Subject: Long-endurance petrol-electric octocopter for a desert pipeline

We fit out unmanned aircraft for industrial sites. Our present customer inspects a pipeline through open desert with heavy sensor heads, and battery machines come home too soon. We need a petrol-electric octocopter, with rotors driven by electric motors and power made on board. We expect to take 60 a year.

It must carry 10 kg for an hour at a take-off mass of no more than 26 kg, which is the limit of the site's flight permit. Air temperatures reach 50 °C, and much of the work is hovering.

Our sensor heads bolt up to four M4 threads on a 100 mm square. Below the flange a head is up to 120 mm long, 80 mm wide and 350 mm deep, and it must hang clear of the machine and the ground. It needs a nominal 50 V supply, at up to 3 A, and talks over CAN.

In flight the machine may be no more than 2.6 m long or wide over the blade tips. Between sites it rides in a van, in a bay 1.2 m square and 0.75 m high. One person must be able to pack it without tools and without taking the rotors off.

If the engine stops, we need two minutes of powered flight at full weight to land. The ground operator must be able to stop the engine even when the flight controller has hung. A technician must also be able to make the electrical system dead by hand before touching it.

This is a middle-priced machine for its class. Cost counts, but not ahead of payload and a safe landing. Processes and suppliers are yours to choose.

The designer's answer:

## What 26 kg in hot air asks for

Hover needs 26 × 9.81 / 8 = 32 N from each rotor. I size each rotor and its arm for 70 N, 2.2 times that, for climb and gusts. With eight 28-inch propellers the ideal hover power at 50 °C is about 1.55 kW. At about 55 % overall efficiency that becomes 2.83 kW, or 57 A at 50 V.

An hour at that power takes about 1.3 kg of petrol (3.1 kWh at the crank × an assumed 0.42 kg/kWh). So the empty machine may weigh 26 - 10 - 1.3 = 14.7 kg.

## Eight rotors on four stubs

Eight radial arms on one level would need a ring of about 955 mm radius to keep 20 mm between blade tips. From a hinge at the hull's edge each arm would be some 700 mm long and load its hinge with 70 × 0.70 = 49 N m. Eight roots would also take up the hull's whole edge.

Instead, four diagonal stubs leave the hull's corners, and each ends in a fork with two arms at right angles. The rotor is 432 mm from its hinge, so the hinge sees 30 N m, and the hull's sides stay free for tanks. The price is overlap: six of the eight pairs of neighbours stand only 550 or 622 mm apart with 711 mm propellers. Motors therefore stand upright and inverted in turn, which puts the propellers on two levels 126 mm apart. The overlap costs some efficiency.

## Folding flat

An arm folded downward, with its blades along it, would hang 432 mm plus half a propeller, 787 mm in all, from an axis 520 mm above the floor. With the blades turned level, those at the corners would span 2 × (360 + 355) = 1,430 mm, too much for the van's bay. So the arms swing sideways about upright pins, by 95° with an upright motor and 85° with an inverted one, and two arms then lie side by side.

A 6 mm quick-release pin holds each arm open and, through a second hole, folded. The cheeks' middles are 44 mm apart, so 30 N m becomes a pair of 690 N forces, shared by hinge pin and lock pin. Knuckles and cheeks are cut from 7075-T6 with their pin holes reamed in one set-up, because play here shows at the rotor.

## Laminate plates and tubes

The hull is two 2 mm plates, 50 mm apart, with tabbed walls and turned spacers between them. The lower plate is phenolic laminate, the upper one carbon-epoxy. Two rotors load a stub's root with about 140 N × 0.56 m = 78 N m. The plates take this as 1.5 kN each, through four close-fitting M4 screws per plate.

The tubes of stubs, arms and legs are phenolic too. The 35 × 1 mm arm sees 70 × 358 / 883 = 28 MPa where the knuckle's spigot ends. The 40 × 1.5 mm stub sees 140 × 527 / 1,683 = 44 MPa at its outer ring. The laminate breaks at roughly 100 MPa.

Carbon-epoxy is far stiffer and stronger. I keep it to the upper plate, whose ports are lined with rubber, and choose phenolic elsewhere for price, easy routing, and because a chafed lead can't short through it. The price is flex: at a modulus of 7 GPa the arm's tube alone gives 70 × 358³ / (3 × 7,000 × 15,450) = 10 mm at a motor under full thrust, and the stub at least as much again.

## Engine at one end, radiator at the other

The sensor head needs a free bay near the middle. The engine and generator hang at one end, the cooling pod and reserve packs sit at the other, and the payload plate lies between, 96 mm behind the hull's middle. Carrying the head beyond the pod instead would more than triple that lever for 10 kg.

The engine is one inverted two-stroke cylinder of 38 × 30 mm, 34 cc. At 12,000 rpm, 2.65 N m gives 3.3 kW. The generator sits directly on the crank's axis, without belt or gears, and also starts the engine. Keyed 1:10 tapers join crank, shaft and drum, and one M5 stud draws them tight. The outer bearing slides in an O-ring, so only the two main bearings locate the crank. Four rubber isolators carry the unit, and steel lanyards catch it if one tears.

## Water rather than fins

A hovering machine gets no air from forward speed. To shed 1.4 kW from fins 100 K above the air, at 60 W/m²K, takes 0.23 m². That is fifteen 110 mm fins on a cylinder head with 33 mm of height, a pitch of 2.2 mm, which leaves the air hardly any gap.

Water cools first the rectifier and then the engine, and carries the heat to a radiator with its own 92 mm fan. At an estimated 3 litres a minute the coolant warms by about 7 K. I estimate that the circuit sheds 1.4 kW with coolant at 95 °C in air at 50 °C.

## Motors and throttle

Each rotor needs about 1.0 N m in hover and 1.0 × 70 / 32 = 2.2 N m at full thrust. The direct-drive motor is rated at 1.6 N m and gives 2.8 at its peak. Two 6901 bearings carry the bell. The speed controller sits in the motor mount, in the air that the rotor moves. A 0.5 N m servo works the throttle, whose 14 mm butterfly needs only a small fraction of that.

## Reserve, stop and wiring

Two six-cell packs in series hold 3.3 Ah × 44.4 V = 147 Wh and stand across the bus through a 200 A fuse. The radio's own output carries the run signal to rectifier and ignition, past the flight controller. That line passes through pilot pins in the arming plug, so pulling the plug isolates the packs and stops the generator together.

Each rotor has its own 40 A fuse. Its leads run inside stub and arm, and lie in waves in the stub to give slack for folding. Fuel runs from the near tank to the far one and then to the pump. The pressure line stays outside the hull, away from the electrics.

## Sixty a year

No part justifies an injection mould. Laminate plates are routed, most metal parts are turned, milled or laser-cut, the cover is vacuum-formed over one tool, the tanks are rotomoulded, and pod, fan shroud and battery lid are laser-sintered. Forming asks for draft on the cover. Routing asks for reliefs at the tabs' roots. The stators and magnet rings of motors and generator, the bearings, pumps, radiator, propellers and speed controllers are bought.

## Building and servicing it

Stubs, rails and walls go on the lower plate, and the upper plate closes the hull. The engine is built and run on the bench, then hung from its isolators. Arms, packs, tanks and cover follow, and propellers go on last. Three screws free the cover. Once hoses, leads, earth strap and lanyards are off, four M6 screws free the engine.

## Check against the brief

- **10 kg within 26 kg: missed.** The budget is 14.7 kg empty, but my estimate of the parts as drawn is 16.7 kg. Full payload and an hour's fuel then make 28 kg. Within the permit it carries about 8 kg. At least 2 kg must come off, plus what a larger engine and generator, stronger legs and dust protection will add. Tanks and forks come first, since thinner tubes would flex more, and a parts list by weight has to show whether it can be done. If not, I have to ask the buyer whether a lighter sensor head would do.
- **One hour: missed at 50 °C, to be tested in cooler air.** The tanks hold 5.2 litres, which is ample for the hour's 1.8 or so. The generator's 3.1 kW is only 0.27 kW above the rotors' hover power at 26 kg, and sensor head, pumps and fan can take most of that.
- **50 °C: missed in power, cooling to be tested.** Air at 50 °C is about 9 % thinner than at 20 °C, so the engine may fall to 3.0 kW and the generator to 3.0 × 3.1 / 3.3 = 2.82 kW. Rotors, sensor head, pumps and fan take 2.83 + 0.15 + 0.05 = 3.03 kW, so an hour's hover at full weight would draw 210 Wh from packs that hold 147, and use up the landing reserve. A larger engine and generator must cover the whole load at 50 °C and recharge the packs after a climb; their size, weight, cooling and fuses have to be worked out. Common lithium-polymer cells may be charged only up to 45 °C, so the packs need cells rated for more. The cooling figure is also an estimate: 1.4 kW is only 9 % of the fuel's 1.3 × 12 = 15.6 kW, and water-cooled engines often shed more. Radiator and fan must be sized to a measured heat load.
- **Size in flight: met,** 2.31 × 2.14 m over the blade tips.
- **Van bay: met in size, loading by one person to be tested.** It measures 1.05 × 0.93 m folded, with the blades turned along the arms, and 0.67 m high. No tools are needed. One person can fold the arms singly, but loading 16.7 kg alone isn't shown and may need a ramp.
- **Sensor head: met in size, supply to be tested.** Four M4 press nuts sit on a 100 mm square. The bay is 179 mm long between generator stud and pod. The suction hose stays about 17 mm clear of an 80 mm wide head. A 350 mm deep head hangs 123 mm above the floor. The socket gives bus supply and CAN. A fuse should carry only about three quarters of its rating for long, so a 3 A fuse would fall short and the least is 3 / 0.75 = 4 A. I fit 5 A, with socket and lead to match. A steady 3 A in hot air is still to be tested.
- **Two minutes without the engine: missed once hover at 50 °C has drained the packs, otherwise to be tested.** By calculation 80 % of the full 147 Wh lasts 149 s at 2.83 kW, and about 130 s at 28 kg, but the packs' voltage drop at 64 A and the sensor head's supply cut into that. The larger generator must keep the packs full, and if a discharge at full load falls short of 120 s, they need more capacity.
- **Independent engine stop and dead bus: met,** by the run line and the arming plug. The packs themselves and their leads as far as the arming socket stay live, so the packs come out before any work near them.
- **Landing on the legs: not shown.** Standing at 26 kg, a leg sees 64 × 154 / 375 = 26 MPa at its socket. Twice the weight on two legs makes that 105 MPa, which would break them. Thicker or carbon-epoxy tubes must be sized to a worked-out landing load.
- **Desert dust: open.** The intake has a foam filter, but motors, generator and hull vents are unprotected. Their seals and filters have to be chosen, then tried in blown sand.
- **60 a year: met** by the processes chosen.
- **Price: not costed.** Quotes for 60 sets have to settle it before release.

In phenolic the upper plate would be the weakest structural part: I estimate a margin of only 1.2 under full thrust, and aircraft practice asks for 1.5. So this plate is carbon-epoxy, at a higher price. That is at least three times as strong and as stiff, which lifts the estimate to 1.2 × 3 = 3.6 or more. The lower plate is phenolic, and its own margin has yet to be shown to reach 1.5. The hull must still pass a load test at 1.5 times full thrust before flight. If the arms' flex fails the test, carbon-epoxy is the remedy there too.

Still missing from the model that follows:
- larger engine and generator, 2 kg less weight, stronger legs, dust seals and filters, packs that may be charged at 50 °C: each holds up release

design.py (build123d, millimetres) builds the pieces and their assembly, and ends with product, the parts list, where each made piece names the folder of its shop programs. Part 1 of 5:

FILE: design.py
"""Petrol-electric octocopter with a water-cooled generator set. Millimetres; x along the hull, the engine toward -x, z up."""
import functools
import math
from bisect import bisect
from itertools import accumulate

from build123d import *

# Turned profiles are lists of (diameter, height, chamfer); outlines are lists of (u, v, corner radius).

# ---- Layout
ARM_Z = 520  # arm axes over the floor
CORNER_X, CORNER_Y = 360, 275  # where the two arm axes of a corner cross
ARM_REACH = 440  # from there to the rotor
FOLDS = {1: 95, -1: 85}  # arms with upright and with inverted motors: two that fold toward each other come to lie side by side
BLADE_ANGLES = (5, 35, 10, 62, 32, 176, 89, 131)
LEAD = 0.5  # lead-in chamfer of bores and spigots
PRESS = 0.02  # seats of bearings and dowels are so much under size
BOND = 0.2  # play of a bonded socket, on the diameter
PITCH = {2: 0.4, 2.5: 0.45, 3: 0.5, 4: 0.7, 5: 0.8, 6: 1, 8: 1.25, 10: 1}
CLEAR = {2: 2.4, 3: 3.4, 4: 4.5, 5: 5.5, 6: 6.6}
SPIGOT_D, SPIGOT_L = 4.5, 8  # barbs for fuel and vent hose of 4 bore
CLOCK_D, CLOCK_L = 3, 6  # spring pins that set each bonded joint's angle and depth

PLATE_T, HULL_GAP = 2, 50
FLOOR_Z, DECK_Z = ARM_Z - HULL_GAP / 2, ARM_Z + HULL_GAP / 2 + PLATE_T  # upper faces of the two plates
BELLY_Z = FLOOR_Z - PLATE_T
LOWER_HALF = [(-276, 56, 20), (-232, 108, 10), (-194, 146, 8), (-124, 146, 6), (-112, 165, 6), (130, 165, 8), (146, 146, 6), (194, 146, 8), (234, 106, 10), (320, 100, 12)]
UPPER_HALF = [(-242, 98, 8), (-194, 146, 8), (-127, 146, 4), (-127, 36, 14), (127, 36, 14), (127, 146, 4), (194, 146, 8), (234, 106, 10), (304, 102, 8)]
SIDE_WALL_L, END_WALL_L, SPINE_WALL_L = 54, 184, 250
SIDE_WALL_X, SIDE_WALL_Y, QUARTER_WALL_X, QUARTER_WALL_Y = 157, 141, 265, 97
FRONT_WALL_X, REAR_WALL_X, SPINE_Y = -236, 298, 31.5
TAB_W, TAB_SLOT = 14, 2.2
TABS = {SIDE_WALL_L: (-15, 15), END_WALL_L: (-60, 0, 60), SPINE_WALL_L: (-100, -40, 50, 100)}
ANTENNA_AT, WALL_SOCKET_D = (-76, -16), 8  # on the rear wall: y, height over the arms' axes
WHIP_AT, WHIP_L, WHIP_DROOP = 29, 58, 33
WALL_LAMP, POD_LAMP, LAMP_HOLE = (-19, -8), (29, -9), 5.2
SPINE_PITCH, SPINE_SPACER_Y = 48, 26.5  # these spacers keep the deck from buckling under thrust
INNER_SPACERS = [(x, s * y) for x, y in ((-226, 70), *(((k - 2.5) * SPINE_PITCH, SPINE_SPACER_Y) for k in range(3))) for s in (1, -1)]
REAR_SPACERS = [(x, s * 86) for x in (245, 288) for s in (1, -1)]  # they also take the pod and the battery lid
SPACER_D = 6
RING_AT, RING_W, RING_T, RING_HOLES = (-279, -221), 48, 10, 19  # stub rings along the diagonal
RING_FIT = 4.2  # close holes: their screws pass the arms' moment to the plates in shear
SINK_X, SINK_W, SINK_T = 1.5 * SPINE_PITCH, 61, 3  # the rectifier's cold plate, a hatch in the belly
FIN_COUNT, FIN_PITCH, FIN_T, FIN_W, FIN_H = 14, 8, 1.2, 40, 11
SINK_L, SINK_RIB, SINK_BORE_Z = (FIN_COUNT - 1) * FIN_PITCH + FIN_T, 14, -4  # the coolant runs along the rib between the fins
SINK_WAY, SINK_THREAD = 6.8, 9  # its bore is the core of the M8 ports
SINK_HOLES = [(i * SPINE_PITCH, j * SPINE_SPACER_Y) for i in (-1, 0, 1) for j in (1, -1)]
STARTER_SIZE, STARTER_HOLES = (82, 40, 26), [(i * 4 * FIN_PITCH, j * 15) for i in (1, -1) for j in (1, -1)]
BELLY_PORT = (-146, 0, 24, 64)  # x, y, length, width: leads to the engine
REAR_PORT = (182, 0, 20, 40)  # leads to the pod
DECK_PORT = (-139, 0, 22, 48)  # leads to the distribution board
SIGNAL_PORT = (26, 0, 16, 30)  # leads to the flight controller
PLUG_AT, PLUG_SIZE, PLUG_CUT, PLUG_SCREWS = (183, 34), (22, 48, 12), (16, 28), 19  # arming socket: its flange and its cut-out
FUSE_AT, FUSE_SIZE = (187, -13), (12, 38, 16)  # on the deck, between packs and arming socket
TAIL_PORT = (176, -46, 20, 20)  # the packs' return and the pump's lead
PACK_X, PACK_SIZE, PAD_T, PACK_PLAY = (223, 269), (42, 138, 52), 3, (1.5, 3)
PACK_BAY, FRAME_W, FRAME_T = (PACK_X[1] - PACK_X[0] + PACK_SIZE[0], PACK_SIZE[1]), 5, 10  # a foam frame holds the packs' feet and lets them swell
PACK_PORT = (sum(PACK_X) / 2, 0, *(size + 2 * play + 2 for size, play in zip(PACK_BAY, PACK_PLAY)))  # lined with a strip 1 thick
PACK_PLUG, PULL_Y = (-18, 16, 28, 12), 20  # on a pack's top: its socket (y, length, width, height) and its pull strap
LID_SIDE, LID_W, LID_WALL = [(195, 0), (217, 24, 6), (304, 24, 6), (304, 0)], 156, 2
LID_NOTCH, LID_RIB_FROM = (-52, -20, 14), 52  # way of the packs' leads: from y, to y, height
BOARD_X, BOARD_SIZE, BOARD_HOLES, BOARD_LIFT = -192, (84, 120, 1.6), [(x, y) for x in (-37, 37) for y in (-55, 55)], 8
SOCKET_COLUMN, SOCKET_ROW = 31, 14  # on the board, each socket beside its fuse
ESC_SOCKETS = [(i * SOCKET_COLUMN, (k - 1) * SOCKET_ROW) for k in range(4) for i in (-1, 1)]  # XT60
GEN_SOCKETS = [(i * SOCKET_COLUMN, 3 * SOCKET_ROW - 2) for i in (-1, 1)]  # two XT60, to share the current
PACK_TERMINALS = [(i * 23, 52) for i in (-1, 1)]  # M5, minus and plus
CONVERTER_SOCKET, PAYLOAD_FEED, PILOT_SOCKET, SOCKET_H = (33, -26), (-33, -26), (27, -46), 16
PILOT_X, RADIO_X, CONVERTER_X, MAST_X = -22, 78, -82, 45  # on the deck; the compass stands far from the bus
PILOT_SIZE, RADIO_SIZE, CONVERTER_SIZE = (62, 44, 30), (50, 34, 16), (48, 40, 16)
CONVERTER_HOLES = [(-19, -15), (19, 15)]
PAYLOAD_SOCKET = (160, 26)  # in the belly
MAST_H = 74
MAST = [(0, 0), (8, 0, 0.3), (8, MAST_H - 3), (30, MAST_H - 3, 0.3), (30, MAST_H, 0.3), (0, MAST_H)]

# ---- Tanks
TANK_SIZE, TANK_Y, TANK_R, TANK_WALL = (248, 127, 92), 101.5, 12, 2
FILLER_AT, FILLER_HOLE = (56, 30), 24  # on the tank's top, outward from its middle
OUTLET_AT, OUTLET_HOLE, OUTLET_L = (10, 70), 8, 12  # on the near tank's rear end: outward, up
# The near tank is vented and empties first, into the far one, which is sealed and feeds the pump.
FEED_BARBS, FEED_Z = {"transfer": -42, "suction": -2, "return": 30}, 65  # on the far tank's rear end: outward, up
FUEL_PUMP_AT, FUEL_PUMP_HOLES, FUEL_PUMP_REACH, FUEL_PUMP_END = (170, 116), [(0, -18), (0, 18)], 21.5, 40  # on the deck's far corner
FUEL_LINE_Y, FUEL_CLIPS, CLIP_DROP = 156, (110, -10, -100), 5  # the pressure line runs under the far tank's shelf
LEVEL_X, LEVEL_SIZE = -40, (20, 44, 4)  # capacitive level sensors on the spine walls
STRAP_X, STRAP_W, STRAP_T = 16, 20, 1.2
TANK_WINDOW = (-66, 130, 100, 34)  # x, y, length, width: the fuel level shows through the lower plate
TANK_PADS = (58, 100)

# ---- Cover: x, half width, height over the belly, fullness
COVER_ROWS = [(-302, 112, 92, 3.6), (-255, 131, 122, 3.6), (-222, 152, 144, 3.4), (-186, 162, 158, 3.2), (-140, 163, 172, 3), (-105, 146, 174, 3), (-60, 116, 163, 3.6), (-10, 103, 155, 4.4), (70, 101, 151, 5), (118, 99, 148, 5), (172, 96, 143, 5)]
COVER_WALL, COVER_DRAFT, COVER_DOME = 1.4, 3, 34
STUB_NOTCH, TANK_NOTCH = (-272, -196, 51), (-128, 101)  # from x, to x, height; from x, height
COVER_CORNER = 12
SKIRT_X, TAIL_X, GROMMET_HOLE = -SIDE_WALL_X, 108, 7
SKIRT_POST_L, TAIL_POST_L = 15.5, 91.2
POST_D, GROMMET_H, SLEEVE_LIP = 8, 6, 0.5

# ---- Corners; x runs outward along the diagonal from where the arm axes cross
STUB_D, STUB_WALL, STUB_FROM, STUB_TO = 40, 1.5, -286, -68
HUB_NOSE, HUB_BACK, HUB_HALF, HUB_H = -15, -40, 26, 40
HUB_SCREWS, HUB_DOWELS = [(-31, -17.5), (-31, 17.5)], [(-21, -12), (-21, 12)]  # the dowels take the cheeks' pull
HUB_CLOCK, ARM_CLOCK = -100, 40  # one pin goes through bracket, stub and hub, one through ferrule, arm and knuckle
LEAD_SLACK = [(-270, 0), (-250, 17), (-210, -17), (-170, 17), (-130, -17), (-110, 0)]  # x, z: the arms' leads lie in waves in the stub, and pay out when an arm folds
HUB = [(30, HUB_NOSE, LEAD), (60, HUB_NOSE), (60, HUB_BACK), (42, HUB_BACK), (42, STUB_TO, LEAD), (STUB_D - 2 * STUB_WALL - BOND, STUB_TO), (STUB_D - 2 * STUB_WALL - BOND, -110, LEAD), (34.4, -110), (34.4, -38), (30, -38, LEAD)]
CHEEK_T, CHEEK_HALF = 4, 24
PIVOT, LOCK, LUG_R = (8, -13), (20, 11), 7  # along and across the arm
PIN_D, BUSH_D, BUSH_L, STOP_D, STOP_L, LOCK_L = 6, 8, 5, 5, 50, 57
KNUCKLE_HALF, KNUCKLE_H, KNUCKLE_GAP, KNUCKLE_ROOT, KNUCKLE_END = 20, 37.7, 25.5, 28, 32
STOP_AT = KNUCKLE_HALF + STOP_D / 2  # the stop pin lies against the flanks of both open knuckles
ARM_D, ARM_WALL, ARM_FROM, ARM_TO = 35, 1, KNUCKLE_END, 408
FERRULE = [(ARM_D + BOND, 0, 0.3), (39, 0, 0.3), (39, 16, LEAD), (ARM_D + BOND, 16, 0.3)]  # keeps the tube's end from splitting
KNUCKLE = [(20, 0), (55, 0), (55, KNUCKLE_END), (ARM_D - 2 * ARM_WALL - BOND, KNUCKLE_END), (ARM_D - 2 * ARM_WALL - BOND, 82, LEAD), (30.6, 82), (30.6, 33), (20, 33)]
FORK_H = HUB_H + 2 * CHEEK_T
HINGE_PIN = [(0, 1.5), (9, 1.5, 0.4), (9, 0), (PIN_D - 0.04, 0), (PIN_D - 0.04, -FORK_H - 0.1), (5, -FORK_H - 0.1), (5, -FORK_H - 0.9), (PIN_D - 0.04, -FORK_H - 0.9), (PIN_D - 0.04, -FORK_H - 2.5, LEAD), (0, -FORK_H - 2.5)]  # groove for DIN 6799 5

# ---- Legs
LEG_AT, LEG_SPLAY, LEG_D, LEG_WALL, LEG_TOP, LEG_L = -109, 18.5, 20, 1.5, 28, 511
BRACKET_FROM, BRACKET_TO, BRACKET_R, BRACKET_UNDER, SOCKET_END, SOCKET_W, LEG_PIN = -16, 34, 22, 33, 60, 27, 48
BRACKET_SCREWS, BRACKET_SCREW_Z, BRACKET_LUG, SLIT = (-7, 25), 27, (14, 32), 1.5
FOOT_H, FOOT_SOLE, FOOT_D, FOOT_R = 28, 6, 28, 6

# ---- Motor mounts, in the arm's frame
MOUNT_FROM, MOUNT_HALF, MOUNT_TOP, MOUNT_PLATE, MOUNT_WALL = 372, 20, 28, 4, 2
MOUNT_SCREWS, MOUNT_SCREW_Z, MOUNT_LUG, MOUNT_PIN, MOUNT_BACK = (377, 403), -23.5, (12, -28), 383, 22
MOUNT_SIDE = [(MOUNT_FROM, -28), (382, -28, 2), (383, -20.5, 4), (397, -20.5, 4), (398, -28, 2), (ARM_TO, -28, 2), (410, -15, 8), (460, 21), (460, MOUNT_TOP), (398, MOUNT_TOP), (392, MOUNT_BACK, 6), (MOUNT_FROM, MOUNT_BACK)]
ROOT_R = 6.2  # where lugs and sockets meet a round body
MOUNT_WINDOWS = [(416, 15, 10), (429, 18, 7)]  # x, z, diameter
ESC_SIZE, ESC_FROM, ESC_SCREWS = (40, 34, 9), 11, (6, 34)  # the speed controller closes the mount's slope: its start along it, and its screws

# ---- Rotor motors, from the mounting face up
MOTOR_D, MOTOR_CIRCLE, PROP_CIRCLE, PROP_PILOT = 87, 36, 23, 10
MOTOR_BEARINGS, BELL_TOP = (4, 16), 29  # 6901, 12 x 24 x 6
SEAT_6901, SEAT_6001, SEAL_D = 24 - PRESS, 28 - 2 * PRESS, 22  # tight in aluminium up to 90 and 140 C; the bearings have C3 and C4 play to allow for it
MOTOR_BASE = [(SEAT_6901, 0, LEAD), (46, 0, LEAD), (46, 7, 2), (31, 7), (31, 11), (29.95, 11), (29.95, 22, LEAD), (SEAT_6901, 22, LEAD), (SEAT_6901, 16), (21, 16), (21, 10), (SEAT_6901, 10)]
MOTOR_BELL = [(12, 22, 0.3), (15.5, 22), (15.5, 21), (83.95, 21, 0.3), (83.95, 23), (MOTOR_D, 23), (MOTOR_D, 25), (34, BELL_TOP), (15.2, BELL_TOP), (15.2, 27.5), (12, 27.5, 0.3)]
BELL_RECESS, BELL_SPOKES, BELL_SPOKE_W, BELL_WINDOW = (15.5, 81.6, 23), 6, 5, (19, 38.5)
MOTOR_SHAFT = [(0, 4), (12, 4, LEAD), (12, 22), (12.04, 22.5), (12.04, 27.5), (15, 27.5), (15, BELL_TOP - 0.1), (PROP_PILOT - 0.05, BELL_TOP - 0.1), (PROP_PILOT - 0.05, 35, LEAD), (7, 35), (7, 19), (0, 19)]
THRUST_WASHER = [(5.3, 0), (15.5, 0, 0.3), (15.5, 2), (5.3, 2)]
PROP_HUB_D, PROP_HUB_H, PROP_PLATE_T, PROP_PITCH = 34, 12, 2, 234  # 28 x 9.2 inch
BLADE_BOLTS, BLADE_BOSS = [(-26, 0), (26, 0)], 16
BLADE = [(10, 24, 9), (40, 30, 7.5), (80, 50, 6), (120, 61, 5), (180, 56, 4), (250, 43, 3), (310, 30, 2.2), (342, 19, 1.6), (355.5, 7, 1)]  # radius, chord, thickness

# ---- Rails under the hull, which carry the engine: 12 mm tubes 155 apart
RAIL_D, RAIL_WALL, RAIL_Y, RAIL_Z, RAIL_FROM, RAIL_TO = 12, 1, 77.5, 460, -326, 38
HANGER_X, HANGER_HOLES, CLAMP_T, CLAMP_FOOT, CLAMP_HOLES = (-212, -82, 0), 8, 8, 18, 10
CRADLE_CLAMPS = (-235, -110)
ISOLATOR_X, ISOLATOR_Y, ISOLATOR_D, ISOLATOR_H, ISOLATOR_M = (-212, -88), 52, 20, 30, 6

# ---- Payload plate, over the free bay between generator and cooling pod; four M4 on a 100 square
PAYLOAD_X, PAYLOAD_SQUARE, PAYLOAD_RIM, PAYLOAD_T, PAYLOAD_POST_L = 96, 100, 16, 4, 16
PAYLOAD_POSTS, PAYLOAD_SINK = [(i * PAYLOAD_SQUARE / 2, j * 38) for i in (1, -1) for j in (1, -1)], 2
PAYLOAD_Z = BELLY_Z - PAYLOAD_POST_L - PAYLOAD_T
PRESS_NUT, NUT_HOLE = [(4, -1.5), (6.5, -1.5, 0.3), (6.5, 0), (8.7, 0), (8.7, 4, 0.4), (4, 4)], 6.4  # the payload's weight draws them into their seats

# ---- Engine, from where crank axis and cylinder axis cross; depths are measured down the cylinder
ENGINE_X, ENGINE_Z = -168, 343
BORE, THROW, ROD_L, CROWN, SKIRT = 38, 15, 56, 17, 15  # 34 cc: 2.65 N m and 3.3 kW at 12,000 rpm
CASE_T, CASE_ROOM, CASE_ROOM_D, DECK, GASKET_T = 27, 14, 54, 33.5, 0.5
CASE_OUTLINE = [(-34, -DECK, 2), (34, -DECK, 2), (37.5, -12, 8), (24, 33, 8), (-24, 33, 8), (-37.5, -12, 8)]
CASE_BOLTS, CASE_DOWELS = [(-31, -12), (31, -12), (-19, 26), (19, 26)], [(-28, -27), (28, -27)]
HEAD_BOLTS = [(x, y) for x in (-20, 20) for y in (-23, 23)]
TRANSFER_OUT, TRANSFER_AIMS = 24.7, ((10, 52), (16, 18))  # loop scavenging: each side wall of a transfer passage points at this y on the intake side, at this angle
SEAL_AT, SEAL_W, SEAL_LAND, SNOUT_END, SNOUT_CIRCLE, SNOUT_SPIGOT = 24.5, 5, 18.5, 46, 39, 31
END_FLOAT, CASE_WAIST = 0.2, (20, -18)  # the rear main bearing lies so much deeper; the front case is cut back to this x above this z
BULKHEAD_T, BULKHEAD_TOP, BULKHEAD_HALF = 6, 64, 61
BULKHEAD = [(-30, -54, 4), (30, -54, 4), (BULKHEAD_HALF, -19, 4), (BULKHEAD_HALF, 49, 4), (46, BULKHEAD_TOP, 4), (-46, BULKHEAD_TOP, 4), (-BULKHEAD_HALF, 49, 4), (-BULKHEAD_HALF, -19, 4)]
BULKHEAD_TONGUE = [(-20, -40), (-20, -130, 6), (20, -130, 6), (20, -94, 6), (72, -94, 6), (72, -66, 6), (24, -66, 5), (24, -40)]
COWL_SCREWS, TOP_SCREWS, COWL_T, COWL_BEND = (-10, 40), 36, 1, 2
COWL_LEGS = {"near": (17, 42), "far": (17, 21)}  # upper and lower leg
VENT_Z, VENT_D, VENT_EYE, VENT_BAR = 14, 50, 22, 4
WEB_D, WEB_FROM, WEB_TO, JOURNAL, CRANK_PIN_D, PISTON_PIN_D = 50, 5.5, 13.5, 12, 12, 10
CRANK_ENDS, GROUND_TO = {"rear": 42, "front": 50}, 32  # the journals are hardened and ground under bearing and seal
WEB_NECK, SLUG_D, SLUG_CIRCLE, SLUG_ANGLE = 20, 10, 35, 22  # two tungsten slugs a web balance half of the reciprocating mass
TAPER, TAPER_FROM, TAPER_DRAW = 0.1, 33, 0.02  # 1 : 10 at crank nose and drum; one stud draws both tight
KEY_W, KEY_L, KEY_FLOOR, KEYWAY_TO, KEY_FROM_END = 3, 10, 4, 7.2, 6.5  # DIN 6885 A 3 x 3 x 10; its middle, from the taper's large end
CRANK_PIN = [(6, -WEB_TO), (CRANK_PIN_D, -WEB_TO, LEAD), (CRANK_PIN_D, WEB_TO, LEAD), (6, WEB_TO)]  # h5, for needle cage K12 x 15 x 10
PIN_SEAT, NEEDLE_PLAY = CRANK_PIN_D - 0.03, 0.02  # the webs' bores take the press, and the rod's eye the running play
PISTON_PIN = [(6.5, -15), (PISTON_PIN_D - 0.01, -15, LEAD), (PISTON_PIN_D - 0.01, 15, LEAD), (6.5, 15)]  # floats between two wire rings
CLIP_AT, CLIP_WIRE, CLIP_GROOVE = 15.5, 0.8, 10.8  # DIN 7993 B 10
BIG_END, SMALL_END, ROD_W, ROD_WEB = (15 + NEEDLE_PLAY, 21), (13, 17.5), 10, 5  # bore, outside
RING_GROOVE, PISTON_POCKET = (CROWN - 4.3, CROWN - 3, BORE - 3.4), (14, 31, 6)
PEG_ANGLE, PEG_END, PEG_D, PEG_L = -48, BORE / 2 - 0.3, 1, 4  # the peg keeps the ring's gap between transfer and intake port
PISTON = [(0, CROWN), (BORE - 0.22, CROWN, 0.3), (BORE - 0.22, RING_GROOVE[1]), (RING_GROOVE[2], RING_GROOVE[1]), (RING_GROOVE[2], RING_GROOVE[0]), (BORE - 0.1, RING_GROOVE[0]), (BORE - 0.1, -SKIRT, LEAD), (BORE - 3, -SKIRT), (BORE - 3, -7), (0, -7)]
BARREL_FOOT, BARREL_BLOCK, BARREL_SIZE, HEAD_TOP = DECK + GASKET_T, 72, (53, 58), 108
BORE_END, LAND_D, BOSS_D, WET_D = THROW + ROD_L + CROWN + 0.8, 48, 24, 42.5
DIVIDER, HEAD_GROOVE = (88.5, 90.5), (32, 93, 96)  # the rib sends all water round by the exhaust side, where it is cut away
CYLINDER = [(BORE, -BARREL_FOOT, 1), (76, -BARREL_FOOT), (76, -BARREL_BLOCK), (LAND_D - 0.06, -BARREL_BLOCK), (LAND_D - 0.06, -74), (LAND_D - 2.4, -74), (LAND_D - 2.4, -76), (LAND_D - 0.06, -76), (LAND_D - 0.06, -78), (WET_D, -78),
            (WET_D, -DIVIDER[0]), (LAND_D - 0.06, -DIVIDER[0]), (LAND_D - 0.06, -DIVIDER[1], LEAD), (WET_D, -DIVIDER[1]), (WET_D, -HEAD_GROOVE[1]), (HEAD_GROOVE[0], -HEAD_GROOVE[1]), (HEAD_GROOVE[0], -HEAD_GROOVE[2]), (WET_D, -HEAD_GROOVE[2]), (WET_D, -98, LEAD),
            (BOSS_D - 0.06, -98), (BOSS_D - 0.06, -103.5), (BOSS_D - 2.4, -103.5), (BOSS_D - 2.4, -105.5), (BOSS_D - 0.06, -105.5), (BOSS_D - 0.06, -HEAD_TOP, LEAD), (10, -HEAD_TOP), (10, -95), (22, -95), (26, -BORE_END), (BORE, -BORE_END)]  # plug thread M10 x 1
TRANSFER_FOOT, TRANSFER_TOP, EXHAUST, INTAKE = 20, 64.5, (64, 20, 12), (50, 20, 12)  # ports: depth, width, height
EXHAUST_SCREWS, INTAKE_SCREWS = [(-14, -66), (14, -66)], [(13.5, -43), (-13.5, -57)]
JACKET_TOP, WATER_END, BARB_AT = 105, 102, [(11, -83.5), (-11, -96)]  # out at the highest point, so that no air stays; in low
BARB_L, WATER_BORE, WATER_GRIP = 17, 8, 11  # M8 barbs, for hose of 8 bore
CAN_FROM, CAN_TO, CAN_BACK, CAN_FRONT, CAN_TOP, CAN_KNEE, CAN_SLOPE, CAN_T, CAN_PLATE, CAN_BEND = -38, 46, -30, -85, -54, -114, 32, 1.5, 3, 2
CAN_GASKET_T, BUTTERFLY_T = 1, 0.8
CAN_TUBE, LOCK_WASHER = (10, 0.8, 53.5), (4.4, 7.6, 1.8)  # the tubes let the key reach the short screws on the back plate: diameter, wall, length
BAFFLE_Z, BAFFLE_TAB, BAFFLE_HOLES = -86.5, 58, [(x, y) for x in (-28, 36) for y in (-44, -58, -72)]
GUSSET_X, GUSSET_TAB = 21, (-82, -64)
CAN_OUTLET = [(16, -20), (19.8, -20, LEAD), (19.8, 0), (50, 0), (50, 6, 1), (40, 6), (32, 2), (16, 2)]
SPACER_T, THROTTLE_L, THROTTLE_D, SPINDLE_Y, INJECTOR_Y = 5, 32, 14, 58, 47
SPINDLE_D, LEVER_X, LEVER_R, LINK_L, IDLE, THROTTLE_RANGE = 5, (-25, -22), 11, 30, 8, 75
SPINDLE = [(0, LEVER_X[0]), (3.95, LEVER_X[0], 0.3), (3.95, LEVER_X[1]), (6, LEVER_X[1]), (6, -9.6), (SPINDLE_D - 0.04, -9.6), (SPINDLE_D - 0.04, 10, LEAD), (0, 10)]
INJECTOR_SCREW, INJECTOR_L, THROTTLE_H = (6.5, 55), 26, 23
LINK_BUSH = [(2.1, 0), (2.95, 0), (2.95, 3.2), (4.5, 3.2), (4.5, 5), (2.1, 5)]
LINK_PIN = [(0, 0), (2.02, 0, 0.2), (2.02, 3), (2.95, 3), (2.95, 6.2), (4.5, 6.2), (4.5, 7, 0.2), (0, 7)]
SERVO_SIZE, SERVO_MIDDLE, SERVO_SCREWS = (23, 12), -5.5, (-14.5, 14.5)
BOX_L, BOX_SIZE, BOX_Z, BOX_WALL, BOX_FLOOR = 72, (80, 64), 8, 2, 3
BOX_SCREWS = [(y, BOX_Z + z) for y in (-36.2, 36.2) for z in (-28.2, 28.2)]
ECU_SIZE, ECU_HOLES = (68, 52, 1.6), [(y, z) for y in (-29, 29) for z in (-21, 21)]
ECU_SOCKETS = {"12 V": (-29, 5), "throttle servo": (-18.6, -21), "crank pickup": (-7.2, -21), "demand and stop": (5.4, -21), "service": (18.2, -21), "head thermistor": (29.5, 5), "air sensor": (29.5, -8)}
ECU_SOCKETS |= {name: (9.8 * (k - 2), 21) for k, name in enumerate(("injector", "ignition coil", "fuel pump", "coolant pump", "fan"))}
ECU_SOCKET_H, LUG_T, LUG_L = 7, 0.8, 18  # JST XH and PH; the thermistor's ring lug
DAMPER_L, DAMPER_THREAD = 10, 4  # rubber bobbins under the engine board
FILTER_L, AIR_SENSOR = 32, [(0, -12), (8, -12, 1), (8, 0), (14, 0), (14, 8, 1), (0, 8)]  # in the filter's end
SOCKET_X, SOCKET_SIZE, BOX_PORT_X = -78, (32, 48), -66
TRIGGER, TRIGGER_SEAT, CRANK_FLAT = [(5.3, 0), (30, 0, 0.3), (30, 5, 0.3), (5.3, 5)], 3, 5  # the flat times the disc
TEETH, TOOTH_GAP, TOOTH_ROOT, MARK_BTDC = 12, 4.2, 11.5, 60  # one tooth is left out; that gap passes the pickup so far before top dead centre
PICKUP_AT, COIL_Z, COIL_SCREWS = (0, 27), -96, [(0, -80), (0, -122)]

# ---- Generator, along the crank axis
DRUM_D, DRUM_FROM, DRUM_TO, DRUM_FLUTES, FLUTE_D, FLUTE_DEPTH = 116, 121, 171, 48, 10, 0.7
FLANGE_D, FLANGE_FROM, FLANGE_TO, FLANGE_CIRCLE, FLANGE_SPIGOT = 122, 68, 73, 104, 110
COLLAR_D, PILLAR_CIRCLE, CARRIER_AT, GEN_BEARING = 116, 72, 114, 144  # 6001, 12 x 28 x 8
STATOR_AT, STATOR_L, FLOATING_SEAT, SEAT_RING = 127, 22, 28.1, (30.3, 147, 149)  # this bearing slides in an O-ring, so that only the mains locate the crank
CARRIER = [(26, FLANGE_FROM + 1), (29.96, FLANGE_FROM + 1, LEAD), (29.96, FLANGE_TO), (33, FLANGE_TO), (33, CARRIER_AT), (84, CARRIER_AT, LEAD), (84, CARRIER_AT + 5, LEAD), (43, CARRIER_AT + 5), (43, STATOR_AT), (39.95, STATOR_AT), (39.95, GEN_BEARING + 8, LEAD), (FLOATING_SEAT, GEN_BEARING + 8, LEAD),
           (FLOATING_SEAT, SEAT_RING[2]), (SEAT_RING[0], SEAT_RING[2]), SEAT_RING[:2], (FLOATING_SEAT, SEAT_RING[1]), (FLOATING_SEAT, CARRIER_AT + 2), (26, CARRIER_AT + 2)]
PILLAR = [(5, 0), (8, 0, 0.3), (8, CARRIER_AT - FLANGE_TO, 0.3), (5, CARRIER_AT - FLANGE_TO)]  # faced to length, since they square the carrier
FLANGE = [(30, FLANGE_FROM - 2, LEAD), (FLANGE_SPIGOT - 0.05, FLANGE_FROM - 2, LEAD), (FLANGE_SPIGOT - 0.05, FLANGE_FROM), (FLANGE_D, FLANGE_FROM), (FLANGE_D, FLANGE_TO, 1), (30, FLANGE_TO, LEAD)]
SOCKET_RELIEF, DRUM_TAPER_FROM, STUD_BORE = (15, 47, 51), GEN_BEARING + 9, 5.5  # the relief takes the broach's chips
SOCKET_D, STUD_L, DRAW_WASHER_T = JOURNAL - TAPER_DRAW, 140, 4
DRAW_WASHER = [(5.3, 0), (15.5, 0, 0.3), (15.5, DRAW_WASHER_T), (5.3, DRAW_WASHER_T)]  # bridges the drum's bore under the stud's pull
GEN_SHAFT = [(SOCKET_D, TAPER_FROM), (21, TAPER_FROM, LEAD), (21, 55, 2), (14, 55), (14, GEN_BEARING), (JOURNAL, GEN_BEARING), (JOURNAL, DRUM_TAPER_FROM), (JOURNAL - TAPER * (DRUM_TO - 3 - DRUM_TAPER_FROM), DRUM_TO - 3), (STUD_BORE, DRUM_TO - 3),
             (STUD_BORE, SOCKET_RELIEF[2]), SOCKET_RELIEF[::2], SOCKET_RELIEF[:2], (SOCKET_D - TAPER * (SOCKET_RELIEF[1] - TAPER_FROM), SOCKET_RELIEF[1])]
DRUM = [(SOCKET_D, DRUM_TAPER_FROM), (111, DRUM_TAPER_FROM), (111, DRUM_FROM, LEAD), (DRUM_D, DRUM_FROM, LEAD), (DRUM_D, DRUM_TO - 6), (DRUM_D - 8, DRUM_TO), (16, DRUM_TO), (16, DRUM_TO - 2), (SOCKET_D - TAPER * (DRUM_TO - 2 - DRUM_TAPER_FROM), DRUM_TO - 2)]
DRUM_ROOM, DRUM_VENTS = (26, 108, DRUM_TO - 3), (6, 70, 22)  # hub, room, floor; vents: count, circle, diameter

# ---- Cooling pod under the far end, from the belly down
POD_X, POD_HALF, POD_WALL = 265, 72, 2
POD_SIDE = [(-69, 0), (-73, -126, 10), (32, -126, 14), (70, -92, 8), (70, -18, 8), (53, 0)]
CORE_FROM, CORE_TO, CORE_Z, CORE_H, CORE_SCREWS = -13, 23, -61, 114, (-100, -22)
FAN_Z, FAN_SIZE, FAN_T, FAN_HOLES, GUARD_T = CORE_Z - 1, 92, 38, 82.5, 1.6  # a standard 92 mm fan, on the core's middle
SHROUD_L, SHROUD_H, SHROUD_WALL, SHROUD_FACE, SHROUD_PLAY, FAN_BOSS = 14, 108, 1.5, 2, 0.5, 8
SHROUD_NOTCH = (-9, -2.5, 6, 5)  # way of the lamp's lead: y, z, width, height
FAN_FROM, FINNED_W = CORE_FROM - SHROUD_L, FAN_SIZE - 2 * SHROUD_WALL
CORE_OUT, CORE_IN = (-58, -50), (57, -28)  # spigots: y, z
PUMP_AT, PUMP_D, PUMP_FROM, PUMP_TO, PUMP_SCREWS = (-91, -127), 36, -101, -67, [(-59, -117), (-59, -105)]  # outside the near wall, which leaves the payload's bay free
PUMP_OUT, PUMP_FOOT = (PUMP_FROM + 8, 34), 4  # its outlet: x, height over the axis
POD_WINDOW, DRAIN_AT = (-15, -50, 16, 16, 2), (-6, -60)
HOSE_D, HOSE_BORE, HOSE_GRIP = 20, 13, 0.4
HOSE_PATH = [(-20, *CORE_OUT), (-66, *CORE_OUT), (-98, -65, -52), (-134, -80, -51), (-163, -88, -62), (-176, -91, -88), (-166, -91, -114), (-130, *PUMP_AT), (PUMP_FROM - 15, *PUMP_AT)]
RESERVOIR_AT, RESERVOIR_TURN = (-30, -76), -70  # a closed expansion vessel, a quarter full when cold; relief valve on top, fill valve below
VALVE_Z, VALVE_SEAT, VALVE_FACE, VALVE_WAY, VALVE_BORE = 6.5, 19, 12, 13, 4.5  # their ports in its floor: height, radius and diameter of the flat seat, radius and diameter of the way up
RESERVOIR_CIRCLE, RESERVOIR_PAD, VENT_BARB_L = 24, 5, 17  # two screws, and at the bottom the barb to the radiator's top
CORE_VENT_Z, VENT_BEND = -11, 9
RESERVOIR = [(0, 0), (40, 0, 1), (40, 52), (37.5, 52), (37.5, 55), (40, 55), (40, 66, 1), (35, 66, LEAD), (35, 13), (0, 13)]  # M40 x 1.5 for the cap
RESERVOIR_CAP = [(0, 3), (54, 3, 2), (54, -12, 1), (40, -12), (40, -3), (40.5, -3), (40.5, 1), (0, 1)]


# ---------------------------------------------------------------- Features
PX, PY, PZ, NX, NY, NZ = (1, 0, 0), (0, 1, 0), (0, 0, 1), (-1, 0, 0), (0, -1, 0), (0, 0, -1)
ADD, CUT, KEEP = Mode.ADD, Mode.SUBTRACT, Mode.INTERSECT
ON_END = (Align.CENTER, Align.CENTER, Align.MIN)


def circle_of(d, count, start=45):
    return [(d / 2 * math.cos(a), d / 2 * math.sin(a)) for k in range(count) for a in [math.radians(start + 360 * k / count)]]


def turn(point, angle):
    c, s = math.cos(math.radians(angle)), math.sin(math.radians(angle))
    return (point[0] * c - point[1] * s, point[0] * s + point[1] * c)


def both_sides(half):
    return half + [(p[0], -p[1], *p[2:]) for p in reversed(half)]


def box_outline(u, v, length, width, r=0):
    return [(u + i * length / 2, v + j * width / 2, r) for i, j in ((-1, -1), (1, -1), (1, 1), (-1, 1))]


def broken(profile):
    """A turned profile as (radius, height), with its chamfers."""
    points, out = [Vector(p[0] / 2, p[1]) for p in profile], []
    for k, p in enumerate(points):
        c = profile[k][2] if len(profile[k]) > 2 else 0
        out += [p + (q - p).normalized() * c for q in (points[k - 1], points[(k + 1) % len(points)])] if c else [p]
    return [(p.X, p.Y) for p in out]


def sketch_of(outline):
    with BuildSketch() as sketch:
        Polygon(*[p[:2] for p in outline], align=None)
        for p in outline:
            if len(p) > 2 and p[2]:
                fillet(sketch.vertices().sort_by_distance((p[0], p[1], 0))[0], p[2])
    return sketch.sketch


def pad(shape, start, end, plane=Plane.XY, mode=ADD):
    """Extrudes an outline or sketch between two heights over the plane."""
    sketch = sketch_of(shape) if isinstance(shape, list) else shape
    extrude(plane.offset(start) * sketch, end - start, dir=plane.z_dir, mode=mode)


def revolved(profile, plane=Plane.XY, mode=ADD):
    """Revolves a turned profile about the plane's normal."""
    revolve(plane * Plane.XZ * sketch_of(broken(profile)), Axis(plane.origin, plane.z_dir), mode=mode)


def rounds(points, way, d, length, mode=ADD):
    with Locations(*[Plane(p, z_dir=way).location for p in points]):
        Cylinder(d / 2, length, align=ON_END, mode=mode)


def holes(points, way, d, depth):
    rounds(points, way, d, depth, CUT)


def tapped(points, way, d, depth, blind=True):
    """Tapped holes; the core hole of a blind one goes two pitches further."""
    holes(points, way, d, depth)
    if blind:
        holes(points, way, d - PITCH[d], depth + 2 * PITCH[d])


def seats(points, way, d, depth, lead=LEAD):
    """Bores with a lead-in."""
    holes(points, way, d, depth)
    with Locations(*[Plane(p, z_dir=way).location for p in points]):
        Cone(d / 2 + lead, d / 2, lead, align=ON_END, mode=CUT)


def block(x, y, z, mode=ADD):
    with Locations((x[0], y[0], z[0])):
        Box(x[1] - x[0], y[1] - y[0], z[1] - z[0], align=Align.MIN, mode=mode)


def slots(places, start, end, plane=Plane.XY):
    """Cuts round-ended slots: (u, v, length, width, angle)."""
    with BuildSketch() as sketch:
        for u, v, length, width, angle in places:
            with Locations((u, v)):
                SlotOverall(length, width, rotation=angle)
    pad(sketch.sketch, start, end, plane, CUT)


def spoke_windows(inner, outer, count, spoke, r, start=0):
    with BuildSketch() as sketch:
        Circle(outer)
        Circle(inner, mode=CUT)
        with PolarLocations(outer / 2 + 1, count, start):
            Rectangle(outer + 2, spoke, mode=CUT)
        fillet(sketch.vertices(), r)
    return sketch.sketch


def at_z(points, z):
    return [(x, y, z) for x, y in points]


def at_x(points, x):
    return [(x, y, z) for y, z in points]


def at_y(points, y):
    return [(x, y, z) for x, z in points]


def make_turned(profile, plane=Plane.XY):
    with BuildPart() as piece:
        revolved(profile, plane)
    return piece.part


def make_tube(d, wall, length):
    with BuildPart() as piece:
        with BuildSketch():
            Circle(d / 2)
            Circle(d / 2 - wall, mode=CUT)
        extrude(amount=length)
    return piece.part


# ---------------------------------------------------------------- Lofted skin
def arch(x, half, top, n, foot, slope):
    """The section across X that stands on z = foot and leans in by slope. n: 2 an ellipse, 6 nearly square."""
    high = top - foot
    lean = min(slope * high, 0.6 * half)
    turns = [k * math.pi / 400 for k in range(401)]
    rise = [abs(math.sin(t)) ** (2 / n) if 0 < k < 400 else 0 for k, t in enumerate(turns)]
    fine = [Vector(x, (half - lean * r) * math.copysign(abs(math.cos(t)) ** (2 / n), math.cos(t)), foot + high * r) for t, r in zip(turns, rise)]
    run = [0, *accumulate((b - a).length for a, b in zip(fine, fine[1:]))]
    spots = [(bisect(run, s := run[-1] * k / 16) - 1, s) for k in range(1, 16)]
    points = [fine[0], *(fine[i] + (fine[i + 1] - fine[i]) * ((s - run[i]) / (run[i + 1] - run[i])) for i, s in spots), fine[-1]]
    ways = [Vector(0, -lean, way * high).normalized() * (run[-1] / 16) for way in (1, -1)]
    return Wire([Edge.make_spline(points, ways, parameters=list(range(17)), scale=False), Edge.make_line(fine[-1], fine[0])])


def domed(row, depth):
    x, half, top, n = row
    return [(x + depth * (1 - math.sqrt(1 - f * f)), half * f, top * f, n) for f in (0.12, 0.2, 0.3, 0.4, 0.5, 0.6, 0.7, 0.8, 0.87, 0.93, 0.97)]


def even(rows, count=44):
    """Rows at even steps, on curves that pass through the given ones and never overshoot them."""
    steps = [math.hypot(b[0] - a[0], max(abs(b[1] - a[1]), abs(b[2] - a[2]))) for a, b in zip(rows, rows[1:])]
    rates = [[(v - u) / h for u, v in zip(a, b)] for a, b, h in zip(rows, rows[1:], steps)]
    slopes = [rates[0], *([2 * p * q / (p + q) if p * q > 0 else 0 for p, q in zip(a, b)] for a, b in zip(rates, rates[1:])), rates[-1]]
    out = []
    for i in range(count):
        s, k = i * sum(steps) / (count - 1), 0
        while k < len(steps) - 1 and s > steps[k]:
            s, k = s - steps[k], k + 1
        t, h = s / steps[k], steps[k]
        out.append([(1 + 2 * t) * (1 - t) ** 2 * a + t * (1 - t) ** 2 * h * p + t * t * (3 - 2 * t) * b + t * t * (t - 1) * h * q for a, b, p, q in zip(rows[k], rows[k + 1], slopes[k], slopes[k + 1])])
    return out


@functools.cache
def cover_body(wall=0.0, foot=0.0):
    """The cover as a solid, or with wall the room inside it."""
    rows = even(domed(COVER_ROWS[0], COVER_DOME) + COVER_ROWS[1:-1] + domed(COVER_ROWS[-1], -COVER_DOME)[::-1])
    sections = []
    for k, (x, half, top, n) in enumerate(rows):
        a, b = rows[max(k - 1, 0)], rows[min(k + 1, len(rows) - 1)]
        dx, dy, dz = (v - u for u, v in zip(a[:3], b[:3]))
        shift = wall * (dy + dz) / math.hypot(2 * dx, dy + dz)
        half, top = (size - (wall - shift * d / math.hypot(dx, d)) * math.hypot(dx, d) / max(dx, 0.25 * abs(d)) for size, d in ((half, dy), (top, dz)))
        sections.append(arch(x + shift, half, top, n, foot, math.tan(math.radians(COVER_DRAFT))))
    return Solid.make_loft(sections)


# ---------------------------------------------------------------- Hull
CORNERS = [(1, 1, 45), (-1, 1, 135), (-1, -1, 225), (1, -1, 315)]
RING_SCREWS = [(i * CORNER_X + x, j * CORNER_Y + y) for i, j, angle in CORNERS for s in RING_AT for t in (-RING_HOLES, RING_HOLES) for x, y in [turn((s, t), angle)]]
HANGER_SCREWS = [(x, s * RAIL_Y + t) for x in HANGER_X for s in (1, -1) for t in (-HANGER_HOLES, HANGER_HOLES)]
WALLS = {  # x, y, angle
    SIDE_WALL_L: [(i * SIDE_WALL_X, j * SIDE_WALL_Y, 0) for i in (-1, 1) for j in (-1, 1)] + [(QUARTER_WALL_X, j * QUARTER_WALL_Y, 0) for j in (-1, 1)],
    END_WALL_L: [(FRONT_WALL_X, 0, 90), (REAR_WALL_X, 0, 90)],
    SPINE_WALL_L: [(0, j * SPINE_Y, 0) for j in (-1, 1)],
}
TAB_SLOTS = [(x + u, y + v, TAB_W + TAB_SLOT + 0.2, TAB_SLOT, angle) for length, places in WALLS.items() for x, y, angle in places for tab in TABS[length] for u, v in [turn((tab, 0), angle)]]
STRAP_Y = TANK_Y - TANK_SIZE[1] / 2 - STRAP_T / 2


def shifted(points, x, y=0):
    return [(x + u, y + v) for u, v in points]


SINK_SPACERS = shifted(SINK_HOLES, SINK_X)
PLUG_HOLES = [(PLUG_AT[0], PLUG_AT[1] + s * PLUG_SCREWS) for s in (1, -1)]


def make_lower_plate():
    with BuildPart() as piece:
        pad(both_sides(LOWER_HALF), 0, PLATE_T)
        holes(at_z(RING_SCREWS, 0), PZ, RING_FIT, PLATE_T)
        holes(at_z(INNER_SPACERS + REAR_SPACERS + HANGER_SCREWS + SINK_SPACERS + shifted(PAYLOAD_POSTS, PAYLOAD_X), 0), PZ, CLEAR[3], PLATE_T)
        holes(at_z([PAYLOAD_SOCKET], 0), PZ, WALL_SOCKET_D + 0.2, PLATE_T)
        slots(TAB_SLOTS + [(STRAP_X, s * STRAP_Y, STRAP_W + 5, 3, 0) for s in (1, -1)], 0, PLATE_T)
        x, y, length, width = TANK_WINDOW
        for window in ((SINK_X, 0, STARTER_SIZE[0] + 3, STARTER_SIZE[1] + 3), BELLY_PORT, REAR_PORT, (x, y, length, width), (x, -y, length, width)):
            pad(box_outline(*window, 4), 0, PLATE_T, mode=CUT)
    return piece.part


def make_upper_plate():
    with BuildPart() as piece:
        pad(both_sides(UPPER_HALF), 0, PLATE_T)
        holes(at_z(RING_SCREWS, 0), PZ, RING_FIT, PLATE_T)
        fittings = shifted(BOARD_HOLES, BOARD_X) + shifted(CONVERTER_HOLES, CONVERTER_X) + shifted(FUEL_PUMP_HOLES, *FUEL_PUMP_AT) + PLUG_HOLES + [(MAST_X, 0), (TAIL_X, 0)]
        holes(at_z(INNER_SPACERS + SINK_SPACERS + REAR_SPACERS + fittings, 0), PZ, CLEAR[3], PLATE_T)
        slots(TAB_SLOTS, 0, PLATE_T)
        for window in (DECK_PORT, SIGNAL_PORT, TAIL_PORT, PACK_PORT, (*PLUG_AT, PLUG_CUT[0] + 0.6, PLUG_CUT[1] + 0.6)):
            pad(box_outline(*window, 4), 0, PLATE_T, mode=CUT)
    return piece.part


def wall_blank(length):
    """A wall with its tabs, and a relief at each tab's root."""
    pad(box_outline(0, 0, length, HULL_GAP - 0.1), -PLATE_T / 2, PLATE_T / 2)
    for tab in TABS[length]:
        pad(box_outline(tab, 0, TAB_W, HULL_GAP + 2 * PLATE_T - 0.4), -PLATE_T / 2, PLATE_T / 2)
    holes([(tab + i * (TAB_W / 2 + 1.7), j * (HULL_GAP / 2 - 0.05), -PLATE_T) for tab in TABS[length] for i in (1, -1) for j in (1, -1)], PZ, 3.4, 2 * PLATE_T)


def make_side_wall():
    with BuildPart() as piece:
        wall_blank(SIDE_WALL_L)
        holes([(0, 0, -PLATE_T)], PZ, CLEAR[3], 2 * PLATE_T)
        holes([(*WALL_LAMP, -PLATE_T)], PZ, LAMP_HOLE, 2 * PLATE_T)
    return piece.part


def make_end_wall():
    with BuildPart() as piece:
        wall_blank(END_WALL_L)
        holes([(*ANTENNA_AT, -PLATE_T)], PZ, WALL_SOCKET_D + 0.2, 2 * PLATE_T)
        slots([(s * y, 0, 30, 6, 90) for s in (1, -1) for y in (16, 28, 40, 52)], -PLATE_T, PLATE_T)  # vents
    return piece.part


def make_spine_wall():
    with BuildPart() as piece:
        wall_blank(SPINE_WALL_L)
        holes([(LEVEL_X, 10, -PLATE_T)], PZ, CLEAR[3], 2 * PLATE_T)  # the level sensor's lead
    return piece.part


def post_profile(length, d=POST_D):
    return [(0, 0), (d, 0, 0.3), (d, length, 0.3), (0, length)]


def make_post(length, d=POST_D):
    with BuildPart() as piece:
        revolved(post_profile(length, d))
        if length < 20:
            tapped([(0, 0, 0)], PZ, 3, length, blind=False)
        else:
            tapped([(0, 0, 0)], PZ, 3, 9)
            tapped([(0, 0, length)], NZ, 3, 9)
    return piece.part


def make_spacer():
    return make_post(HULL_GAP, SPACER_D)

def make_payload_post():
    return make_post(PAYLOAD_POST_L)


def make_skirt_post():
    return make_post(SKIRT_POST_L)


def make_tail_post():
    return make_post(TAIL_POST_L)


def make_mast():
    with BuildPart() as piece:
        revolved(MAST)
        tapped([(0, 0, 0)], PZ, 3, 9)
    return piece.part


def make_stub_ring():
    with BuildPart() as piece:
        pad(box_outline(0, 0, RING_W, HULL_GAP, 2), -RING_T / 2, RING_T / 2, Plane.YZ)
        seats([(RING_T / 2, 0, 0)], NX, STUB_D + BOND, RING_T)
        holes([(0, 0, 0)], NY, CLOCK_D, RING_W)
        for side in (1, -1):
            tapped([(0, t, side * HULL_GAP / 2) for t in (-RING_HOLES, RING_HOLES)], (0, 0, -side), 4, 8)
    return piece.part


def make_heat_sink():
    """The rectifier stands on it; the coolant passes through on its way from pump to engine."""
    with BuildPart() as piece:
        pad(box_outline(0, 0, SINK_L, FIN_W), -FIN_H, 0)
        gaps = [(k - FIN_COUNT / 2 + 1) * FIN_PITCH for k in range(FIN_COUNT - 1)]
        slots([(x, s * (SINK_RIB + FIN_W) / 2, FIN_W, FIN_PITCH - FIN_T, 90) for x in gaps for s in (1, -1)], -FIN_H, 0)
        pad(box_outline(0, 0, SINK_L, SINK_W, 3), 0, SINK_T)
        holes(at_z(SINK_HOLES + STARTER_HOLES, 0), PZ, CLEAR[3], SINK_T)
        holes([(-SINK_L / 2, 0, SINK_BORE_Z)], PX, SINK_WAY, SINK_L)
        for side in (1, -1):
            tapped([(side * SINK_L / 2, 0, SINK_BORE_Z)], (-side, 0, 0), 8, SINK_THREAD, blind=False)
    return piece.part


def make_battery_lid():
    (x0, _), (x1, high, _), (x2, _, _), _ = LID_SIDE
    with BuildPart() as piece:
        pad(LID_SIDE, -LID_W / 2, LID_W / 2, Plane.XZ)
        pad([(x0 + 2.8, 0), (x1 + 1, high - LID_WALL, 4), (x2 - LID_WALL, high - LID_WALL, 4), (x2 - LID_WALL, 0)], LID_WALL - LID_W / 2, LID_W / 2 - LID_WALL, Plane.XZ, CUT)
        for x, y in REAR_SPACERS:
            pad(box_outline(x, math.copysign(abs(y) - 1.5, y), 14, 15, 2), 0, 3)
        holes(at_z(REAR_SPACERS, 0), PZ, CLEAR[3], 3)
        for x in PACK_X:  # ribs that hold the packs down
            for side in (1, -1):
                block((x - 1, x + 1), sorted((side * LID_RIB_FROM, side * (LID_W / 2 - 1))), (FLOOR_Z + PAD_T + PACK_SIZE[2] - DECK_Z, high - 1))
        block((x0, x1), LID_NOTCH[:2], (0, LID_NOTCH[2]), CUT)
        block((x0 + 1.8, x1), (LID_WALL - LID_W / 2, LID_W / 2 - LID_WALL), (0, 1), CUT)  # it lies on the port's strip
    return piece.part


def make_pack_pad():
    with BuildPart() as piece:
        pad(box_outline(0, 0, PACK_BAY[0] + 2 * FRAME_W, PACK_BAY[1] + 2 * FRAME_W, 4 + FRAME_W), 0, PAD_T)
    return piece.part


def make_pack_frame():
    with BuildPart() as piece:
        pad(box_outline(0, 0, PACK_BAY[0] + 2 * FRAME_W, PACK_BAY[1] + 2 * FRAME_W, 4 + FRAME_W), 0, FRAME_T)
        for x in PACK_X:
            pad(box_outline(x - PACK_PORT[0], 0, *PACK_SIZE[:2], 4), 0, FRAME_T, mode=CUT)
    return piece.part


def make_tank_pad():
    with BuildPart() as piece:
        pad(box_outline(0, 0, 214, 14, 2), 0, PAD_T)
    return piece.part


def make_pilot_pad():
    with BuildPart() as piece:
        pad(box_outline(0, 0, *PILOT_SIZE[:2], 4), 0, PAD_T)
    return piece.part


def make_board(size, places):
    with BuildPart() as piece:
        pad(box_outline(0, 0, *size[:2]), 0, size[2])
        holes(at_z(places, 0), PZ, 3.2, size[2])
    return piece.part


def make_distribution_board():
    return make_board(BOARD_SIZE, BOARD_HOLES)


def make_engine_board():
    return make_board(ECU_SIZE, ECU_HOLES)


# ---------------------------------------------------------------- Cover and tanks
def cover_notches():
    """What is trimmed off the formed shell, seen from the side."""
    (x0, x1, high), (x2, tank) = STUB_NOTCH, TANK_NOTCH
    r, tail, under = COVER_CORNER, COVER_ROWS[-1][0] + 200, -250
    return [(x0 - 200, under), (x0 - 200, 0.5), (x0, 0.5, r), (x0, high, r), (x1, high, r), (x1, 0.5, r), (x2, 0.5, r), (x2, tank, 2 * r), (tail, tank), (tail, under)]


COVER_HOLES = [((SKIRT_X, s * (SIDE_WALL_Y + PLATE_T / 2 + SKIRT_POST_L), ARM_Z - BELLY_Z), (0, s, 0)) for s in (1, -1)]
COVER_HOLES += [((TAIL_X, 0, DECK_Z + TAIL_POST_L - BELLY_Z), PZ)]


def make_cover():
    with BuildPart() as piece:
        add(cover_body())
        add(cover_body(COVER_WALL, -1), mode=CUT)
        pad(cover_notches(), -200, 200, Plane.XZ, CUT)
        for point, way in COVER_HOLES:
            holes([Vector(point) - Vector(way) * 10], way, GROMMET_HOLE, 30)
    return piece.part


def tank_body(wall=0.0):
    length, width, high = TANK_SIZE
    with BuildPart() as piece:
        with Locations((0, 0, high / 2)):
            Box(length - 2 * wall, width - 2 * wall, high - 2 * wall)
        fillet(piece.edges(), TANK_R - wall)
    return piece.part


def tank_barbs(side):
    """Where the barbs stand on a tank's rear end."""
    return at_x([(y, FEED_Z) for y in FEED_BARBS.values()] if side > 0 else [(-OUTLET_AT[0], OUTLET_AT[1])], TANK_SIZE[0] / 2)


def make_tank(side):
    with BuildPart() as piece:
        add(tank_body())
        add(tank_body(TANK_WALL), mode=CUT)
        holes([(FILLER_AT[0], side * FILLER_AT[1], TANK_SIZE[2])], NZ, FILLER_HOLE, 2 * TANK_WALL)
        holes(tank_barbs(side), NX, OUTLET_HOLE, 2 * TANK_WALL)
    return piece.part


def make_near_tank():
    return make_tank(-1)


def make_far_tank():
    return make_tank(1)


# ---------------------------------------------------------------- Corners, arms and legs
STUB_CLOCKS = [x - STUB_FROM for x in (*RING_AT, HUB_CLOCK)]


def make_stub_tube():
    with BuildPart() as piece:
        add(make_tube(STUB_D, STUB_WALL, STUB_TO - STUB_FROM))
        holes([(0, 0, z) for z in STUB_CLOCKS], NX, CLOCK_D, STUB_D)
    return piece.part


def on_corner(point, side, fold=0):
    """A point of an arm, open or folded, in its corner's frame."""
    u, v = turn((point[0] - PIVOT[0], point[1] - PIVOT[1]), -fold)
    return turn((PIVOT[0] + u, side * (PIVOT[1] + v)), -side * 45)


def stop_facet(side):
    """Where a folded knuckle's flank meets the hub's flank and its nose."""
    (x0, y0), (x1, y1) = (on_corner((x, -KNUCKLE_HALF), side, FOLDS[side]) for x in (0, KNUCKLE_END))
    slope = (y1 - y0) / (x1 - x0)
    return [(x0 + (-side * HUB_HALF - y0) / slope, -side * HUB_HALF), (HUB_NOSE, y0 + (HUB_NOSE - x0) * slope)]


def make_fork_hub():
    """Its two nose facets stop the folded arms."""
    with BuildPart() as piece:
        pad([(HUB[6][1], HUB_HALF), *stop_facet(-1), *stop_facet(1)[::-1], (HUB[6][1], -HUB_HALF)], -30, 30)
        revolved(HUB, Plane.YZ, KEEP)
        for side in (1, -1):
            block((HUB_BACK - 1, 0), (-30, 30), sorted((side * HUB_H / 2, side * 30)), CUT)
            tapped(at_z(HUB_SCREWS, side * HUB_H / 2), (0, 0, -side), 5, 10)
        holes(at_z(HUB_DOWELS, HUB_H / 2), NZ, 4 - PRESS, HUB_H)
        holes([(HUB_CLOCK, 0, 0)], NY, CLOCK_D, STUB_D)
    return piece.part


CHEEK_PIVOTS, CHEEK_LOCKS = ([on_corner(p, side) for side in FOLDS] for p in (PIVOT, LOCK))
CHEEK_PARKS = [on_corner(LOCK, *fold) for fold in FOLDS.items()]  # the same lock pin holds the folded arm
CHEEK_STOP = (STOP_AT * math.sqrt(2), 0)


def cheek_side(x, y):
    """One side of a cheek, with the ear round the hole at x, y."""
    s, end = math.copysign(1, y), abs(y) + PIN_D
    corners = [(HUB_BACK + 1, CHEEK_HALF, 6), (x - PIN_D, CHEEK_HALF, 5.5), (x - PIN_D, end, 5.9), (x + PIN_D, end, 5.9), (x + PIN_D, CHEEK_HALF, 5.5), (31, 15, 8), (CHEEK_STOP[0] + 7, 5, 5)]
    return [(u, s * v, r) for u, v, r in corners]


def make_fork_cheek():
    with BuildPart() as piece:
        pad(cheek_side(*CHEEK_PARKS[0]) + cheek_side(*CHEEK_PARKS[1])[::-1], 0, CHEEK_T)
        holes(at_z(HUB_SCREWS, 0), PZ, CLEAR[5], CHEEK_T)
        holes(at_z(HUB_DOWELS, 0), PZ, 4 + PRESS, CHEEK_T)
        seats(at_z(CHEEK_PIVOTS + CHEEK_LOCKS + CHEEK_PARKS, CHEEK_T), NZ, PIN_D, CHEEK_T, 0.3)
        seats(at_z([CHEEK_STOP], CHEEK_T), NZ, STOP_D - PRESS, CHEEK_T, 0.3)
        holes([(-30, 0, 0), (-14, 0, 0), (10, 0, 0)], PZ, 12, CHEEK_T)
    return piece.part
